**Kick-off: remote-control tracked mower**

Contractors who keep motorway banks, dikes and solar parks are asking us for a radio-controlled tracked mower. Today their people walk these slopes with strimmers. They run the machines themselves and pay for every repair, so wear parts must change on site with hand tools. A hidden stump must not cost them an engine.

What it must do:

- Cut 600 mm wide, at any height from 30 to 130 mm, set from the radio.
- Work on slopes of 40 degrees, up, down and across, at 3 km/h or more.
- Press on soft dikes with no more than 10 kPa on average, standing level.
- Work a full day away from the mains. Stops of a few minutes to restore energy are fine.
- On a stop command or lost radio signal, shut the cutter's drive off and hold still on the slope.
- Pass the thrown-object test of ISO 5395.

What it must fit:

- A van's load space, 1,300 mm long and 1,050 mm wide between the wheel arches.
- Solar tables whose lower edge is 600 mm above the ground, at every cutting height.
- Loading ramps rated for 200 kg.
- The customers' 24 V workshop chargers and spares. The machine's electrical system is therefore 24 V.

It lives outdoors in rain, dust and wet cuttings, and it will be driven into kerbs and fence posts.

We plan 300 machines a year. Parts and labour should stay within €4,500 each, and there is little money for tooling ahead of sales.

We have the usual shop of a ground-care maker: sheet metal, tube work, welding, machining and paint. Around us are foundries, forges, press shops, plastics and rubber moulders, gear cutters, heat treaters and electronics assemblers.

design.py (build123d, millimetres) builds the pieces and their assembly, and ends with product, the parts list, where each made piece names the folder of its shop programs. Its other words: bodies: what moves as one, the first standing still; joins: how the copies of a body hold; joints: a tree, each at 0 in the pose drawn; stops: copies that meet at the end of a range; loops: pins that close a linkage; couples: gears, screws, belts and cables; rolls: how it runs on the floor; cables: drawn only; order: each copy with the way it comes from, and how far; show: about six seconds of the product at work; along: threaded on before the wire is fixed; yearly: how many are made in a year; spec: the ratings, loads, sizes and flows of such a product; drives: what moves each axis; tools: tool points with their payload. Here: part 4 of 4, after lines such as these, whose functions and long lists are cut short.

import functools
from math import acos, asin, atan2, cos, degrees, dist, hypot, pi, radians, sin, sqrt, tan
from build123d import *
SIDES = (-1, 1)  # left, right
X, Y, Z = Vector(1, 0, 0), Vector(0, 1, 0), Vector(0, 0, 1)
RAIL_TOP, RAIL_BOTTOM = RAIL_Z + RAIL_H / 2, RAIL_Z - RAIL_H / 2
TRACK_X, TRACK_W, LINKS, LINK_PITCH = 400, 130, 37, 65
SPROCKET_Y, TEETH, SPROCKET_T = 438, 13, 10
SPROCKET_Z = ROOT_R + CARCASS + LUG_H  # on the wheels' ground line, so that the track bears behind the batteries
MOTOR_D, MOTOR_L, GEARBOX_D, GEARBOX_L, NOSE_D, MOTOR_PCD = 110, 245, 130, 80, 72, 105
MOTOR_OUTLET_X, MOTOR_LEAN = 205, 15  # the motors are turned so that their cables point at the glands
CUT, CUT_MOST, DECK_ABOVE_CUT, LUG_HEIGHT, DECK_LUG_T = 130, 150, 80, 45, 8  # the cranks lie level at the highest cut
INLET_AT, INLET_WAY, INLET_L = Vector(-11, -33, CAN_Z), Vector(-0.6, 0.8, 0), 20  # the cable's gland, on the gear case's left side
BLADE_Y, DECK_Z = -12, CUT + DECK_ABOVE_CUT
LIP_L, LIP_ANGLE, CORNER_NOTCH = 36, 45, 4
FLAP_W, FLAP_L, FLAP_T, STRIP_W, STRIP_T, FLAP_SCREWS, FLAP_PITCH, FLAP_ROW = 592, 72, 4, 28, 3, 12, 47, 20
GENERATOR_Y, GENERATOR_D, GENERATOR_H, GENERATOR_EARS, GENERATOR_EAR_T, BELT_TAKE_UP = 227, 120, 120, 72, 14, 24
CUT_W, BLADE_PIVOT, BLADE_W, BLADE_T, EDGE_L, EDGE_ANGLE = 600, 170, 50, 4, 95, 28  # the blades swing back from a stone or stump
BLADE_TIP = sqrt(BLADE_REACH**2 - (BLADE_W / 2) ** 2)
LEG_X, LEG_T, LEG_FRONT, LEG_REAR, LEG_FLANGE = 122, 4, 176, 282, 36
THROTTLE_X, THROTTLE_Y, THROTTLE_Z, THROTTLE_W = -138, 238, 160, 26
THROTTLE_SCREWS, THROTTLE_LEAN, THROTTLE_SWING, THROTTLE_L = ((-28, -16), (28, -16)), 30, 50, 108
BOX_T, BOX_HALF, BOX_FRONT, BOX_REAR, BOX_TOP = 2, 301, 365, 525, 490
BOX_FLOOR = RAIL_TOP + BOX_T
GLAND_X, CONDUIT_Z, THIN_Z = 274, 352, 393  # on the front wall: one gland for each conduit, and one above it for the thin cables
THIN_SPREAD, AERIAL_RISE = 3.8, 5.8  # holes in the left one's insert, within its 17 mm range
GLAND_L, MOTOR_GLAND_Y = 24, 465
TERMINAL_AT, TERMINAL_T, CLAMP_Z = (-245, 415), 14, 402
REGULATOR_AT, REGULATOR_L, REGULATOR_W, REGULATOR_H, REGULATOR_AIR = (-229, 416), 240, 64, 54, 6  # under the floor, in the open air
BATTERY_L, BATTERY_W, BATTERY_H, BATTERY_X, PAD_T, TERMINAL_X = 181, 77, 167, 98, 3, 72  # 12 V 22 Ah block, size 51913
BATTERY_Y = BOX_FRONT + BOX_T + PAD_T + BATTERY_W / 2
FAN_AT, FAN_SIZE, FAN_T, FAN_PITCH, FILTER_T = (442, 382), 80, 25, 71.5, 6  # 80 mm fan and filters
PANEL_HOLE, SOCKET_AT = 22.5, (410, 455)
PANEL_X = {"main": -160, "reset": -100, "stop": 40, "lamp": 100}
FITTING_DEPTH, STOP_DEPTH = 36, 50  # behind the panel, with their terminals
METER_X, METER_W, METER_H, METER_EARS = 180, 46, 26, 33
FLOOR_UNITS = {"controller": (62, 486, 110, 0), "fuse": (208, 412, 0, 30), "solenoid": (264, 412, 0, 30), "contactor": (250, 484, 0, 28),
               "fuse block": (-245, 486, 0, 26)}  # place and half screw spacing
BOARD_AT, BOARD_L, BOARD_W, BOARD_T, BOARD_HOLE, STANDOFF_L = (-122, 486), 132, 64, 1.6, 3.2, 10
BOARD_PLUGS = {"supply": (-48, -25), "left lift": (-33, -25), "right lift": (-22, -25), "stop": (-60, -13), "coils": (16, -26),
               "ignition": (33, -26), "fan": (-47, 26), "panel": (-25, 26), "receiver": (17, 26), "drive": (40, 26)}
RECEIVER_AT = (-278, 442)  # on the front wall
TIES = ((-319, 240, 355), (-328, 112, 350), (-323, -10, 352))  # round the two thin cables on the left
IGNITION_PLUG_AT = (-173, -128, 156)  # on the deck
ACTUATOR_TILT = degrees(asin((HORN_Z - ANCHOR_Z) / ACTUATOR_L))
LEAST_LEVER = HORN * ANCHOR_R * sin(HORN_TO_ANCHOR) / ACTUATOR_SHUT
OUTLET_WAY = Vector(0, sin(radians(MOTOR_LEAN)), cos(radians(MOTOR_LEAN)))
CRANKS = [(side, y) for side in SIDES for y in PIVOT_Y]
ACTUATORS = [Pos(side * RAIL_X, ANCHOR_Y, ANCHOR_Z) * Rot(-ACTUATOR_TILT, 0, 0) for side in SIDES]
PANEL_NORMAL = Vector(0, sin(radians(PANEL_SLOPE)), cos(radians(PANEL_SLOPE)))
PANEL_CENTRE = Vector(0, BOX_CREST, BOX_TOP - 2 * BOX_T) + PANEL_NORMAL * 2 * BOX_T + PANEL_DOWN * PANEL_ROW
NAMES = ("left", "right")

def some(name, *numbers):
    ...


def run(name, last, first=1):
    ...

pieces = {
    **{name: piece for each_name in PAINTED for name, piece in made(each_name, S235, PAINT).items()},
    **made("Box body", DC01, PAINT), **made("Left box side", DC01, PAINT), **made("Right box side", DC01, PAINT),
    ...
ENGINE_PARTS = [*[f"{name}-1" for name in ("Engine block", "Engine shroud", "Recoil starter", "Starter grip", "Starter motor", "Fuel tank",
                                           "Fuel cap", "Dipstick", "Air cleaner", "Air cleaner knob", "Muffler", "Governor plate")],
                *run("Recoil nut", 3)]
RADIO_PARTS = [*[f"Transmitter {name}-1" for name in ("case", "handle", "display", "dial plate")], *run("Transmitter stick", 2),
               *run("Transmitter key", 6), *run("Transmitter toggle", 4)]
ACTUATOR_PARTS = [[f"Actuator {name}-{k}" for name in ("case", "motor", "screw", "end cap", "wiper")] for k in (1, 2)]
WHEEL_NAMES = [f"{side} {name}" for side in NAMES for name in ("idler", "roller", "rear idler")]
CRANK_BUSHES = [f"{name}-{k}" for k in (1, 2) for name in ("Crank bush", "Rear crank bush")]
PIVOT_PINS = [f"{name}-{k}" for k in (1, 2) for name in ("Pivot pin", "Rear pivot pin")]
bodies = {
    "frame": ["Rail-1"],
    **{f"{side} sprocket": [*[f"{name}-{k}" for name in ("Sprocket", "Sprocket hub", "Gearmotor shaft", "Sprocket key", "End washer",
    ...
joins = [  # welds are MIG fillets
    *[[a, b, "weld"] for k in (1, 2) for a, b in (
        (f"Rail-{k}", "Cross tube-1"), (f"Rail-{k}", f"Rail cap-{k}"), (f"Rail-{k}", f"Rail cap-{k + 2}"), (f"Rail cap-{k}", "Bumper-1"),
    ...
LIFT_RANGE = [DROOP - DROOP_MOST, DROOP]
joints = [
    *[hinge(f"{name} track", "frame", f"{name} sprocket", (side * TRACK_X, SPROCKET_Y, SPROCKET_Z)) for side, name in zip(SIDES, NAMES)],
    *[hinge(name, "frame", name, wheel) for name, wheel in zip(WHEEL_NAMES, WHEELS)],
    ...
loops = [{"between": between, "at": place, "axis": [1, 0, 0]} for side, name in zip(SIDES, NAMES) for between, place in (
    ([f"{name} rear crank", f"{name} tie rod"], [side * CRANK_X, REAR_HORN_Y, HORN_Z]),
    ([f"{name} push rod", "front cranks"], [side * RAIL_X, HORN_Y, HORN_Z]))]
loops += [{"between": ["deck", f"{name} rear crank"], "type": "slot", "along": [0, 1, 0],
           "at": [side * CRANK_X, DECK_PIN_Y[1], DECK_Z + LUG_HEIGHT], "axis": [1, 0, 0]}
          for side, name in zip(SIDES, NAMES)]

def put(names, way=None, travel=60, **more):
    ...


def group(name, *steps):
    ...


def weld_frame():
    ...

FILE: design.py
def fit_wheels():
    for k in range(1, 7):
        a, b = 2 * k - 1, 2 * k
        yield group(f"wheel {k}", put(f"Wheel-{k}"), put([f"Bearing outer ring-{a}", f"Bearing inner ring-{a}"], -X),
                    put(f"Bearing spacer-{k}", X),
                    put([f"Bearing outer ring-{b}", f"Bearing inner ring-{b}"], X), put(f"Axle collar-{a}", -X), put(f"Axle collar-{b}", X))
        yield put(f"@wheel {k}", -Z, 140)
    for k in range(1, 5):
        yield group(f"tensioner {k}", put(f"Tension block-{k}"), put(f"Tension rod-{k}", Y), put(f"Jam nut-{k}", Y, 110),
                    put(f"Tension nut-{k}", Y, 80))
        yield put(f"@tensioner {k}", -Y, 80)
        yield put(f"Tension nut-{k + 4}", Y, 70)
    for k, side in enumerate(SIDES, 1):
        a, b, out = 2 * k - 1, 2 * k, X * side
        yield put(some("Axle washer", a, b), out, 20)
        yield put([f"Idler bolt-{k}", *some("Axle bolt", a, b)], out, 140)
        yield put(some("Axle washer", a + 4, b + 4), -out, 25)
        yield put(some("Axle nut", a, b, k + 4), -out, 25)


def fit_drives():
    for k, side in enumerate(SIDES, 1):
        out = X * side
        yield put([f"Gearmotor case-{k}", f"Gearmotor shaft-{k}"], path=[list(out * -105), [0, 0, -200]])
        yield put(run("Motor washer", 4 * k, 4 * k - 3), out, 20)
        yield put(run("Motor screw", 4 * k, 4 * k - 3), out, 30)
        yield put(f"Sprocket key-{k}", Y, 20)
        yield put(f"Sprocket hub-{k}", out)
        yield put(f"Sprocket-{k}", out)
        yield put(run("Sprocket washer", 6 * k, 6 * k - 5), out)
        yield put(run("Sprocket screw", 6 * k, 6 * k - 5), out)
        yield put(f"End washer-{k}", out)
        yield put(f"Shaft washer-{k}", out)
        yield put(f"Shaft screw-{k}", out)

def build_deck():
    yield put("Deck pan-1")
    yield put(run("Guard nut", 4), Z, 15)
    yield put(run("Baffle", 2), -Z, 100)
    yield put(run("Long rib", 2), -Z, 100)
    yield put("Cross rib-1", -Z, 100)
    yield put("Rub bar-1", -X, 20)
    yield put("Rub bar-2", X, 20)
    yield put(["Engine doubler-1", "Draw lug-1"], Z)
    yield put([*run("Front deck lug", 2), *run("Rear deck lug", 2)], Z)
    yield group("left leg", put("Left cover leg-1"), put(some("Leg nut", 1, 2), -Z, 15), put(some("Leg nut", 5, 6), X, 15))
    yield group("right leg", put("Right cover leg-1"), put(some("Leg nut", 3, 4), -Z, 15))
    yield put("@left leg", Z)
    yield put("@right leg", Z)
    front = Vector(0, -sin(radians(LIP_ANGLE)), cos(radians(LIP_ANGLE)))
    for k, (out, head) in enumerate(((front, -front), (Y, Y)), 1):
        first, last = (k - 1) * FLAP_SCREWS + 1, k * FLAP_SCREWS
        yield put(f"Flap-{k}", out)
        yield put(f"Clamp strip-{k}", out)
        yield put(run("Flap screw", last, first), head, 30)
        yield put(run("Flap nut", last, first), -head, 15)
    yield put([*ENGINE_PARTS, "Crankshaft-1"], Z, 90)
    yield put(run("Deck washer", 3), -Z, 20)
    yield put(run("Engine screw", 3), -Z, 30)
    yield put(["Generator stator-1", "Generator rotor-1", "Generator grille-1"], path=[[0, 0, 60], [0, 200, 0]])
    yield put(run("Generator screw", 2), -Z, 40)
    yield put(run("Generator washer", 2), Z, 20)
    yield put(run("Generator nut", 2), Z, 20)
    yield put("Cutter key-1", X, 20)
    yield put("Engine pulley-1", -Z, 70)
    yield put("Belt-1", in_place="wound")  # an endless belt, laid on with the generator slid forward
    yield put("Generator washer-3", Y, 10)
    yield put("Draw screw-1", Y)
    yield group("hub", put("Blade hub-1"), put(run("Drive pin", 2), -Z, 20))
    yield put("@hub", -Z)
    yield put("Belt guard-1", -Z, 90)
    yield put(run("Guard washer", 4), -Z, 20)
    yield put(run("Guard screw", 4), -Z, 20)
    yield group("cutter bar", put("Blade holder-1"), put(run("Blade", 2), -Z), put(run("Blade screw", 2), -Z), put(run("Blade nut", 2), Z))
    yield put("@cutter bar", -Z)
    yield put("Centre washer-1", -Z)
    yield put("Centre bolt-1", -Z)
    yield put("Generator cover-1", Z)
    yield put(run("Cover washer", 4), Z)
    yield put(run("Cover screw", 4), Z)
    yield put(["Throttle housing-1", "Throttle lever-1"], -X)
    yield put(some("Cover washer", 5, 6), -X)
    yield put(run("Throttle screw", 2), -X)


def fit_lift():
    yield group("lift tube", put("Lift tube-1"), put("Fork plate-1", -X, 80), put("Fork plate-3", X, 80), put("Fork plate-2", -X),
                put("Fork plate-4", X))
    yield put("@lift tube", Z, 80)
    yield put("Tube plug-1", -X, 20)
    yield put("Tube plug-2", X, 20)
    for k, (side, y) in enumerate(CRANKS, 1):
        out = X * side
        yield group(f"crank {k}", put(f"Crank-{k}"), put(CRANK_BUSHES[k - 1], out, 20))
        yield put(f"@crank {k}", -out, 30)
        yield put(PIVOT_PINS[k - 1], out, 100)
        yield from [put(f"Pivot washer-{k + 4 * n}", -out, 30) for n in range(3)]
        yield put(f"Large split pin-{k}", Y, 35)
    for k, side in enumerate(SIDES, 1):
        out = X * side
        yield group(f"tie rod {k}", put(f"Tie rod-{k}"), put(f"Tie rod nut-{2 * k - 1}", -Y), put(f"Tie rod nut-{2 * k}", Y),
                    put(f"Clevis-{2 * k - 1}", -Y), put(f"Clevis-{2 * k}", Y))
        yield put(f"@tie rod {k}", Z)
        yield put([*ACTUATOR_PARTS[k - 1], f"Actuator rod-{k}"], Z, 80)
        for n, pin, eye in ((0, "Crank pin", Y), (2, "Clevis pin", Y), (4, "Anchor pin", Z)):
            yield put(f"{pin}-{k}", out, 90 if n == 0 else 45)
            yield put(f"Pin washer-{k + n}", path=[list(out * -12), [0, 0, 80]])
            yield put(f"Split pin-{k + n}", eye, 30)
    yield group("deck", *build_deck())
    yield put("@deck", path=[[0, 0, -60], [0, -30, 0], [0, 0, -300]])
    for k, (side, y) in enumerate(CRANKS, 1):
        yield put(f"Deck pin-{k}", X * -side, 35)
        yield put(f"Deck pin washer-{k}", path=[[10.7 * side, 0, 0], [0, 0, 150]])
        yield put(f"Deck split pin-{k}", Y, 30)


def under_ledge(side, first):
    """The way of what lies under that side's ledge: off its seat, toward the middle, and up."""
    return [list(first), [-25 * side, 0, 0], [0, 0, 200]]


def bolt_box():
    yield group("box", put("Box body-1"), put("Left box side-1", -X), put("Right box side-1", X), put(run("Lid ledge", 2), Z),
                put(some("Clinch nut", 1, 2), Y, 15), put(some("Clinch nut", 3, 4, 5), -Y, 15),
                put(run("Clinch nut", 15, 6), -Z, 15), put(run("Standoff", 6), -Z, 20), put("Regulator stud-1", Z, 25),
                put("Regulator-1", -Z, 30), put("Lock nut-3", -Z, 20), put(some("Button screw", 18, 19), Z, 20))
    yield put("@box", Z, 80)
    for k, side in enumerate(SIDES, 1):
        yield put(some("Box screw", 2 * k - 1, 2 * k), path=under_ledge(side, Z * 82))
    yield put(run("Box washer", 4), -Z, 15)
    yield put(run("Box nut", 4), -Z, 15)


def wire_box():
    yield put([f"{side} {name} gland-1" for side in ("Left", "Right") for name in ("corner", "lead")], -Y, 12)
    for k, (side, name) in enumerate(zip(SIDES, ("Left", "Right")), 1):
        yield put([f"Corner gland nut-{k}", f"{name} lead gland nut-1"], path=under_ledge(side, Y * 15))
    yield put(run("Motor gland", 2), -Z, 12)
    yield put(run("Motor gland nut", 2), Z, 15)
    yield put(["Terminal block-1", "Receiver-1"], path=under_ledge(-1, Y * 15))
    yield put("Terminal screw-1", Y, 40)
    yield put("Lock nut-1", -Y, 20)
    yield put("Vent filter-1", X, 20)
    yield put("Fan-1", X, 20)
    yield put(run("Fan screw", 4), -X, 45)
    yield put(run("Fan nut", 4), X, 15)
    yield put("Vent filter-2", -X, 20)
    yield put(run("Filter screw", 4), X, 20)
    yield put(run("Fan nut", 8, 5), -X, 15)
    yield put(["Drive controller-1", "Main fuse-1", "Starter solenoid-1", "Contactor-1", "Fuse block-1"], Z, 200)
    yield put(run("Button screw", 15, 6), Z, 30)
    yield put("Control board-1", Z, 200)
    yield put(run("Board screw", 6), Z, 30)
    yield put("Battery pad-1", Y, 20)
    yield put(run("Battery", 2), path=[[0, 5, 0], [0, 0, 200]])
    yield put("Battery spacer-1", Y, 80)
    yield put("Battery clamp-1", Z, 120)
    yield put("Clamp washer-1", Y, 15)
    yield put("Clamp screw-1", Y, 110)
    yield put("Lock nut-2", -Y, 25)
    yield put("Charging socket-1", X)
    yield put("Panel nut-5", -X, 40)
    yield group("lid", put("Box lid-1"), put(some("Clinch nut", 16, 17), -PANEL_NORMAL, 15),
                put(["Main switch-1", "Overvoltage switch-1", "Stop button-1", "Fault lamp-1", "Battery meter-1"], PANEL_NORMAL, 45),
                put(run("Panel nut", 4), -PANEL_NORMAL, 40), put(some("Button screw", 16, 17), PANEL_NORMAL, 20))
    yield put(run("Lid seal", 2), Z)
    yield put("@lid", Z, 200)
    yield put(some("Button screw", 1, 2), -Y, 20)
    yield put(some("Button screw", 3, 4, 5), Y, 20)


def lead(d, *corners, finish="black rubber"):
    """A cable on the frame that runs straight from corner to corner, with bends of 3.2 diameters."""
    points = [Vector(corner) for corner in corners]
    ways = [(b - a).normalized() for a, b in zip(points, points[1:])]
    through = [(points[0], ways[0])]
    for corner, before, after in zip(points[1:], ways, ways[1:]):
        reach = 3.2 * d * tan(radians(before.get_angle(after) / 2))
        through += [(corner - before * reach, before), (corner + after * reach, after)]
    return cable(d, *[("frame", point, way) for point, way in (*through, (points[-1], ways[-1]))], finish=finish)


def cable(d, *through, finish="black rubber"):
    return {"d": d, "finish": finish, "through": [[body, list(point), list(Vector(way).normalized())] for body, point, way in through]}


def joined(first, second):
    return {**first, "through": first["through"] + second["through"]}


def to_plug(name, height, aside=0, socket=0):
    """From that height down to a plug on the board, or to one of its pins at the top of a tall socket."""
    x, y = BOARD_PLUGS[name]
    return [(BOARD_AT[0] + x + aside, BOARD_AT[1] + y, z) for z in (height, RAIL_TOP + STANDOFF_L + BOARD_T + socket)]


def behind(x, depth=FITTING_DEPTH):
    """Behind the switch panel."""
    return PANEL_CENTRE + X * x - PANEL_NORMAL * depth


def from_fitting(name, reach, radius=9, depth=30):
    """Leftward from a panel fitting's side."""
    return [behind(PANEL_X[name] - x, depth) for x in (radius, reach)]


def through_ties(side):
    return [("frame", Vector(tie) + Vector(side * 3.2, end, 0), -Y) for tie in TIES for end in (2, -2)]


def on_regulator(x, y, z=RAIL_TOP + 18):
    return REGULATOR_AT[0] + x, REGULATOR_AT[1] + y, z


def on_deck(x, y, z):
    return x, y + BLADE_Y, z + DECK_Z


def on_fuse_block(x, y, z=BOX_FLOOR + 30):
    return FLOOR_UNITS["fuse block"][0] + x, FLOOR_UNITS["fuse block"][1] + y, z


RED, CONDUIT = "red rubber", "#2e2f33 rubber"
POST_Y, POST_Z, PLUS_X = BATTERY_Y - BATTERY_W / 2 + 16, BOX_FLOOR + BATTERY_H - 7, BATTERY_X + TERMINAL_X + 6
INSIDE, OUTSIDE = BOX_FRONT + 8, BOX_FRONT - GLAND_L
ACTUATOR_INLETS = [(f"{name} actuator", (case * Pos(INLET_AT + INLET_WAY * INLET_L)).position, -INLET_WAY.rotate(Axis.X, -ACTUATOR_TILT))
                   for name, case in zip(NAMES, ACTUATORS)]
OUTER_X, INNER_X, AERIAL_Z, MOTOR_LEAD_Z = GLAND_X + THIN_SPREAD, GLAND_X - THIN_SPREAD, THIN_Z + AERIAL_RISE, BOX_FLOOR + 47
TERMINAL_Y, RECEIVER_Y = BOX_FRONT + BOX_T + TERMINAL_T, BOX_FRONT + BOX_T + 14

# Rails
#   24 V battery, 22 to 28.4 V: two 12 V 22 Ah starter batteries in series, 175 A fuse, 25 mm2.
#   Charging at constant voltage: generator > regulator (55 A, 10 mm2) > main fuse; or a 5 A charger > socket > 10 A fuse in the fuse block.
#   24 V drive, 2 x 39 A rated, 2 x 78 A peak: main fuse > 200 A contactor > dual controller, 25 mm2.
#   24 V board, 8 A: 15 A fuse in the fuse block > main switch > control board, 1.5 mm2. There, 2 A for processor, fan and panel;
#     and behind the stop button, 7.5 A for the lift and 3 A for the coils.
#   5 V, 0.1 A: the board's regulator, for processor and receiver.
# Loads and inputs
#   Track motors (3 x 6 mm2), their brakes and Hall sensors: dual controller, one 12 mm cable each through the floor glands.
#   Lift actuators, 2.5 A each, own limit switches: 16 A reversing relays K1 and K2, one 6 mm cable along each rail.
#   Starter motor: solenoid (coil on relay K3), right conduit. Generator: left conduit to the regulator.
#   Ignition: stop wire and the engine's own earth, through a two-pole plug and a 6 mm cable across the left of the deck to the terminal
#     block. K4 joins the two when it drops, and so does the stop button's second contact; neither is tied to the board's minus.
#   Contactor's coil, 3.8 A for 0.13 s as it pulls in: MOSFET Q5 on the board, 3 mm cable.
#   Fan, panel (meter, fault lamp, overvoltage switch), stop button, receiver, controller commands: plugs on the board, no two kinds alike.
#   The stop button breaks the supply of the lift and of all coils: contactor and relays drop, and the brakes close. On loss of signal the
#     processor drops them.
# The leads to the lid are 150 longer than drawn, so that it lifts off
cables = [
    lead(10, (TERMINAL_X + 6 - BATTERY_X, POST_Y, POST_Z), (BATTERY_X - TERMINAL_X - 6, POST_Y, POST_Z)),  # battery link
    lead(10, (PLUS_X, POST_Y, POST_Z), (212, POST_Y, POST_Z), (208, 397, 341), finish=RED),  # plus to main fuse
    lead(10, (208, 427, 341), (205, 424, 412), (252, 475, 412), (250, 473, 367), finish=RED),  # main fuse to contactor
    cable(10, ("frame", (246, 495, 363), -X), ("frame", (157, 503, 353.5), -X), finish=RED),  # contactor to controller
    lead(10, (-PLUS_X, POST_Y, POST_Z), (-215, POST_Y, POST_Z), (-215, 461, 427), (-23, 466, 427), (-23, 466, 359)),  # minus to controller
    # track motors
    *[joined(cable(12, ("frame", Vector(side * MOTOR_OUTLET_X, SPROCKET_Y, SPROCKET_Z) + OUTLET_WAY * (MOTOR_D / 2 + 12), OUTLET_WAY)),
             lead(12, (side * MOTOR_OUTLET_X, MOTOR_GLAND_Y, RAIL_TOP - GLAND_L), (side * MOTOR_OUTLET_X, MOTOR_GLAND_Y, MOTOR_LEAD_Z),
                  (x, y, MOTOR_LEAD_Z)))
      for side, x, y in ((-1, -33, 496), (1, 157, 474))],
    lead(5, (212, 427, 338), (229, 427, 338), (229, 425, 390), (264, 424, 390), (264, 424, 371), finish=RED),  # main fuse to solenoid
    cable(5, ("frame", (264, 396, 364), (0.9, -1, -0.65)), ("frame", (GLAND_X, INSIDE, CONDUIT_Z + 3), -Y), finish=RED),  # solenoid to conduit
    lead(5, (GLAND_X, INSIDE, CONDUIT_Z - 3), (GLAND_X, 389.5, 349), (221, 389, 351), (221, 460, 386), (-16, 478, 377), (-16, 478, 359)),  # starter's minus
    lead(6, (-GLAND_X, INSIDE, CONDUIT_Z), (-GLAND_X, 393, CONDUIT_Z), on_regulator(-12, -10, 346), on_regulator(-12, -10)),  # one of three phases
    lead(6, on_regulator(1, -12), (-228, POST_Y - 9, POST_Z), (-PLUS_X + 6, POST_Y - 9, POST_Z)),  # regulator's minus
    lead(6, on_regulator(13, -8), on_regulator(13, -8, 343), (-216, 451, 343), (208, 451, 343), (208, 431, 338), finish=RED),  # regulator's plus to main fuse
    lead(6, on_regulator(-12, 12), on_regulator(-12, 12, 358), on_fuse_block(0, -12, 358), on_fuse_block(0, -12), finish=RED),  # and to the fuse block
    lead(3, on_fuse_block(7, 12), on_fuse_block(7, 12, 386), (215, 512, 386), (240, 480, 432), (240, *SOCKET_AT),
         (BOX_HALF + BOX_T - FITTING_DEPTH, *SOCKET_AT), finish=RED),  # to charging socket
    lead(3, (BOX_HALF + BOX_T - 30, SOCKET_AT[0] + 9, SOCKET_AT[1]), (BOX_HALF - 28, 450, SOCKET_AT[1]), (190, 488, 382), (-16, 488, 378),
         (-16, 488, 359)),  # its minus
    lead(3, on_fuse_block(-7, 12), on_fuse_block(-7, 12, 378), (-205, 462, 392), behind(PANEL_X["main"], 54), behind(PANEL_X["main"]),
         finish=RED),  # to main switch
    lead(3, *from_fitting("main", 26), *to_plug("supply", 384, -2.5, 12), finish=RED),  # main switch to board
    lead(3, (-33, 475, 352), (-155, 472, 341), *to_plug("supply", 341, 2.5, 12)),  # minus to board
    # signals and small loads, two to four cores each
    lead(3, *from_fitting("reset", 24), (-140, 505, 376), *to_plug("panel", 366, -5)),
    lead(3, *from_fitting("lamp", 24), (60, 508, 378), (-120, 508, 378), *to_plug("panel", 374)),
    lead(3, behind(METER_X, 12) - X * METER_W / 2, (130, 495, 414), (105, 516, 380), (-120, 516, 374), *to_plug("panel", 362, 5)),
    lead(3, *from_fitting("stop", 30, 10.5), (-10, 500, 372), (-150, 498, 366), (-175, 492, 338), *to_plug("stop", 338)),
    lead(3, (FILTER_T + FAN_T - BOX_HALF, 470, 412), (-250, 470, 412), (-222, 514, 378), *to_plug("fan", 360)),
    lead(3, (RECEIVER_AT[0], RECEIVER_Y, 452), (RECEIVER_AT[0], 400, 452), (-245, 460, 436), (-215, 519, 350), (-125, 519, 342),
         *to_plug("receiver", 342)),
    lead(2, (RECEIVER_AT[0], RECEIVER_Y, 430), (RECEIVER_AT[0], 390, 430), (-GLAND_X, 390, AERIAL_Z), (-GLAND_X, OUTSIDE - 35, AERIAL_Z)),  # aerial
    lead(3, (-38, 505, 335), *to_plug("drive", 335)),
    lead(3, (225, 486, 340), (205, 486, 340), (185, 519, 341), (-45, 519, 341), *to_plug("coils", 341, 3)),  # contactor's coil
    lead(3, (250, 432, 352), (250, 445, 352), (215, 451.5, 352), (-70, 451.5, 352), *to_plug("coils", 352, -3)),  # solenoid's coil
    # lift actuators
    joined(lead(6, *reversed(to_plug("left lift", 368)), (-200, 450, 368), (-252, 410, 370), (-OUTER_X, 384, THIN_Z), (-OUTER_X, OUTSIDE, THIN_Z)),
           cable(6, *through_ties(-1), ("frame", (-326, -70, 360), (0.05, -1, 0.2)), ACTUATOR_INLETS[0])),
    joined(lead(6, *reversed(to_plug("right lift", 372)), (-60, 452, 370), (196, 452, 368), (GLAND_X, 450, THIN_Z), (GLAND_X, OUTSIDE, THIN_Z)),
           cable(6, ("frame", (296, 230, 335), (0.1, -1, -0.15)), ("frame", (280, 20, 335), (0, -1, 0.2)),
                 ("frame", (263, -72, 371), (-0.15, -1, 0.2)), ACTUATOR_INLETS[1])),
    # ignition and earth, with a bow for the deck's travel; from the terminal block to the board, and to the stop button
    cable(6, ("frame", (-INNER_X, INSIDE, THIN_Z), -Y), ("frame", (-INNER_X, OUTSIDE, THIN_Z), -Y), *through_ties(1),
          ("frame", (-256, -112, 376), (1, -0.8, 0)), *[("deck", Vector(on_deck(*IGNITION_PLUG_AT)) + X * end, X) for end in (-16, 16)],
          ("deck", on_deck(-92, -108, 170), X)),
    lead(3, (-INNER_X, INSIDE, THIN_Z), (-INNER_X, 392, THIN_Z), (-250, 392, 401), (-250, TERMINAL_Y, 401)),
    lead(3, (-240, TERMINAL_Y, 401), (-240, 454, 401), (-200, 454, 380), *to_plug("ignition", 380)),
    lead(3, (-240, TERMINAL_Y, 429), (-240, 453, 455), (10, 455, 445), *reversed(from_fitting("stop", 24, 10.5, 44))),
    # generator: the loop under the cover pays out as the deck sinks
    cable(16, ("frame", (-GLAND_X, INSIDE, CONDUIT_Z), -Y), ("frame", (-GLAND_X, OUTSIDE, CONDUIT_Z), -Y),
          ("frame", (-220, 287, 366), (1, 0, 0.15)),
          ("deck", on_deck(-104, LEG_REAR + 21, 158), X), ("deck", on_deck(-50, 249, 162), -Y),
          ("deck", on_deck(30, 164, 154), (1, 0, -0.1)),
          ("deck", on_deck(80, 214, 142), (0, 1, -0.15)), ("deck", on_deck(30, 264, GENERATOR_H + 11), -X),
          ("deck", on_deck(24, 264, GENERATOR_H + 11), -X), finish=CONDUIT),
    # starter: it slides through the right leg's window, and its slack lies on the deck under the tank
    cable(13, ("frame", (GLAND_X, INSIDE, CONDUIT_Z), -Y), ("frame", (GLAND_X, OUTSIDE, CONDUIT_Z), -Y),
          ("frame", (254, 280, 338), (-0.7, -1, -0.45)),
          ("deck", on_deck(196, 256, 108), (-1, -0.3, -0.15)), ("deck", on_deck(122, 234, 100), (-1, -0.55, -0.25)),
          ("deck", on_deck(82, 184, 62), (-0.5, -1, -0.8)),
          ("deck", on_deck(30, 132, 24), (-1, -0.45, -0.25)), ("deck", on_deck(-62, 112, 20), (-1, -0.4, 0.1)),
          ("deck", on_deck(-124, 36, 46), (-0.1, -1, 0.35)),
          ("deck", on_deck(-103, -34.4, 72), (0.4, -1, 0.3)), finish=CONDUIT),
    # throttle: between crankcase and cylinder to the governor plate
    cable(5, ("deck", on_deck(THROTTLE_X, THROTTLE_Y - 68, THROTTLE_Z - 12), -Y), ("deck", on_deck(-182, -20, 160), (-0.25, -1, -0.1)),
          ("deck", on_deck(-160, -78, 146), (1, -0.6, -0.1)),
          ("deck", on_deck(-95, -102, 140), X), ("deck", on_deck(52, -102, 140), X), ("deck", on_deck(96, -58, 127.5), Y)),
]

LIFT_RATED = 2 * 1500 * LEAST_LEVER / 1000  # both actuators, at their least leverage
product = {
    "name": "Remote-control tracked mower",
    "yearly": 300,
    "pieces": pieces,
    "bodies": bodies,
    "joins": joins,
    "joints": joints,
    "loops": loops,
    "stops": [*[{"joint": "throttle", "at": angle, "between": ["Throttle lever-1", "Throttle housing-1"]} for angle in (0, THROTTLE_SWING)],
              # the actuators' limit switches cut off just before these two meet
              {"joint": "lift", "at": LIFT_RANGE[0], "between": ["Actuator rod-1", "Actuator case-1"]},
              {"joint": "lift", "at": LIFT_RANGE[1], "between": ["Actuator rod-1", "Actuator wiper-1"]}],
    "couples": [*[{"follows": name, "drive": f"{NAMES[(k - 1) // 3]} track", "between": [f"Wheel-{k}", f"Sprocket-{(k + 2) // 3}"],
                   "belt": f"Track-{(k + 2) // 3}"} for k, name in enumerate(WHEEL_NAMES, 1)],
                {"follows": "generator", "drive": "blade", "between": ["Generator rotor-1", "Engine pulley-1"], "belt": "Belt-1"}],
    # It is a crawler: the sprockets run inside the tracks, and only the tracks touch the floor
    "rolls": {"along": [0, -1, 0], "wheels": [["left track", "Sprocket-1"], ["right track", "Sprocket-2"]]},
    "drives": [*[{"joint": f"{name} track", "by": [f"Gearmotor case-{k}", f"Gearmotor shaft-{k}"], "rated": 103, "peak": 205, "speed": 400,
                  "brake": True} for k, name in enumerate(NAMES, 1)],
               # both actuators push, wired in parallel; one is named, and its brake is the self-locking screw
               {"joint": "lift", "by": ["Actuator case-1", "Actuator rod-1"], "rated": round(LIFT_RATED), "peak": round(1.5 * LIFT_RATED),
                "speed": 7, "brake": True},
               {"joint": "blade", "by": ["Engine block-1", "Crankshaft-1"], "rated": 13, "peak": 14, "speed": 18000}],
    "tools": [{"on": "Blade-1", "at": [BLADE_PIVOT + BLADE_TIP, BLADE_Y, CUT], "payload_kg": 0}],
    "cables": cables,
    "order": [*weld_frame(), *bolt_box(), *fit_wheels(), *fit_drives(), *wire_box(), *fit_lift(), put(run("Track", 2), in_place="wound"),
              put(run("Cable tie", 3), in_place="tied"), put("Ignition plug-1", Z), put(RADIO_PARTS, Z)],
    "show": [{"move": {"throttle": THROTTLE_SWING, "lift": LIFT_RANGE[0] + 6, "blade": 720}, "seconds": 1.5},
             {"move": {"roll": 500, "blade": 2520}, "seconds": 2.5, "steady": True},
             {"move": {"lift": LIFT_RANGE[1], "blade": 3240}, "seconds": 1.5},
             {"move": {"roll": 0, "lift": 0, "throttle": 0}, "seconds": 1.5}],
    "spec": {"size": [2 * TRACK_X + TRACK_W, 1150, None], "grams": 155000,
             "volts": 24, "watts": 1720},
}
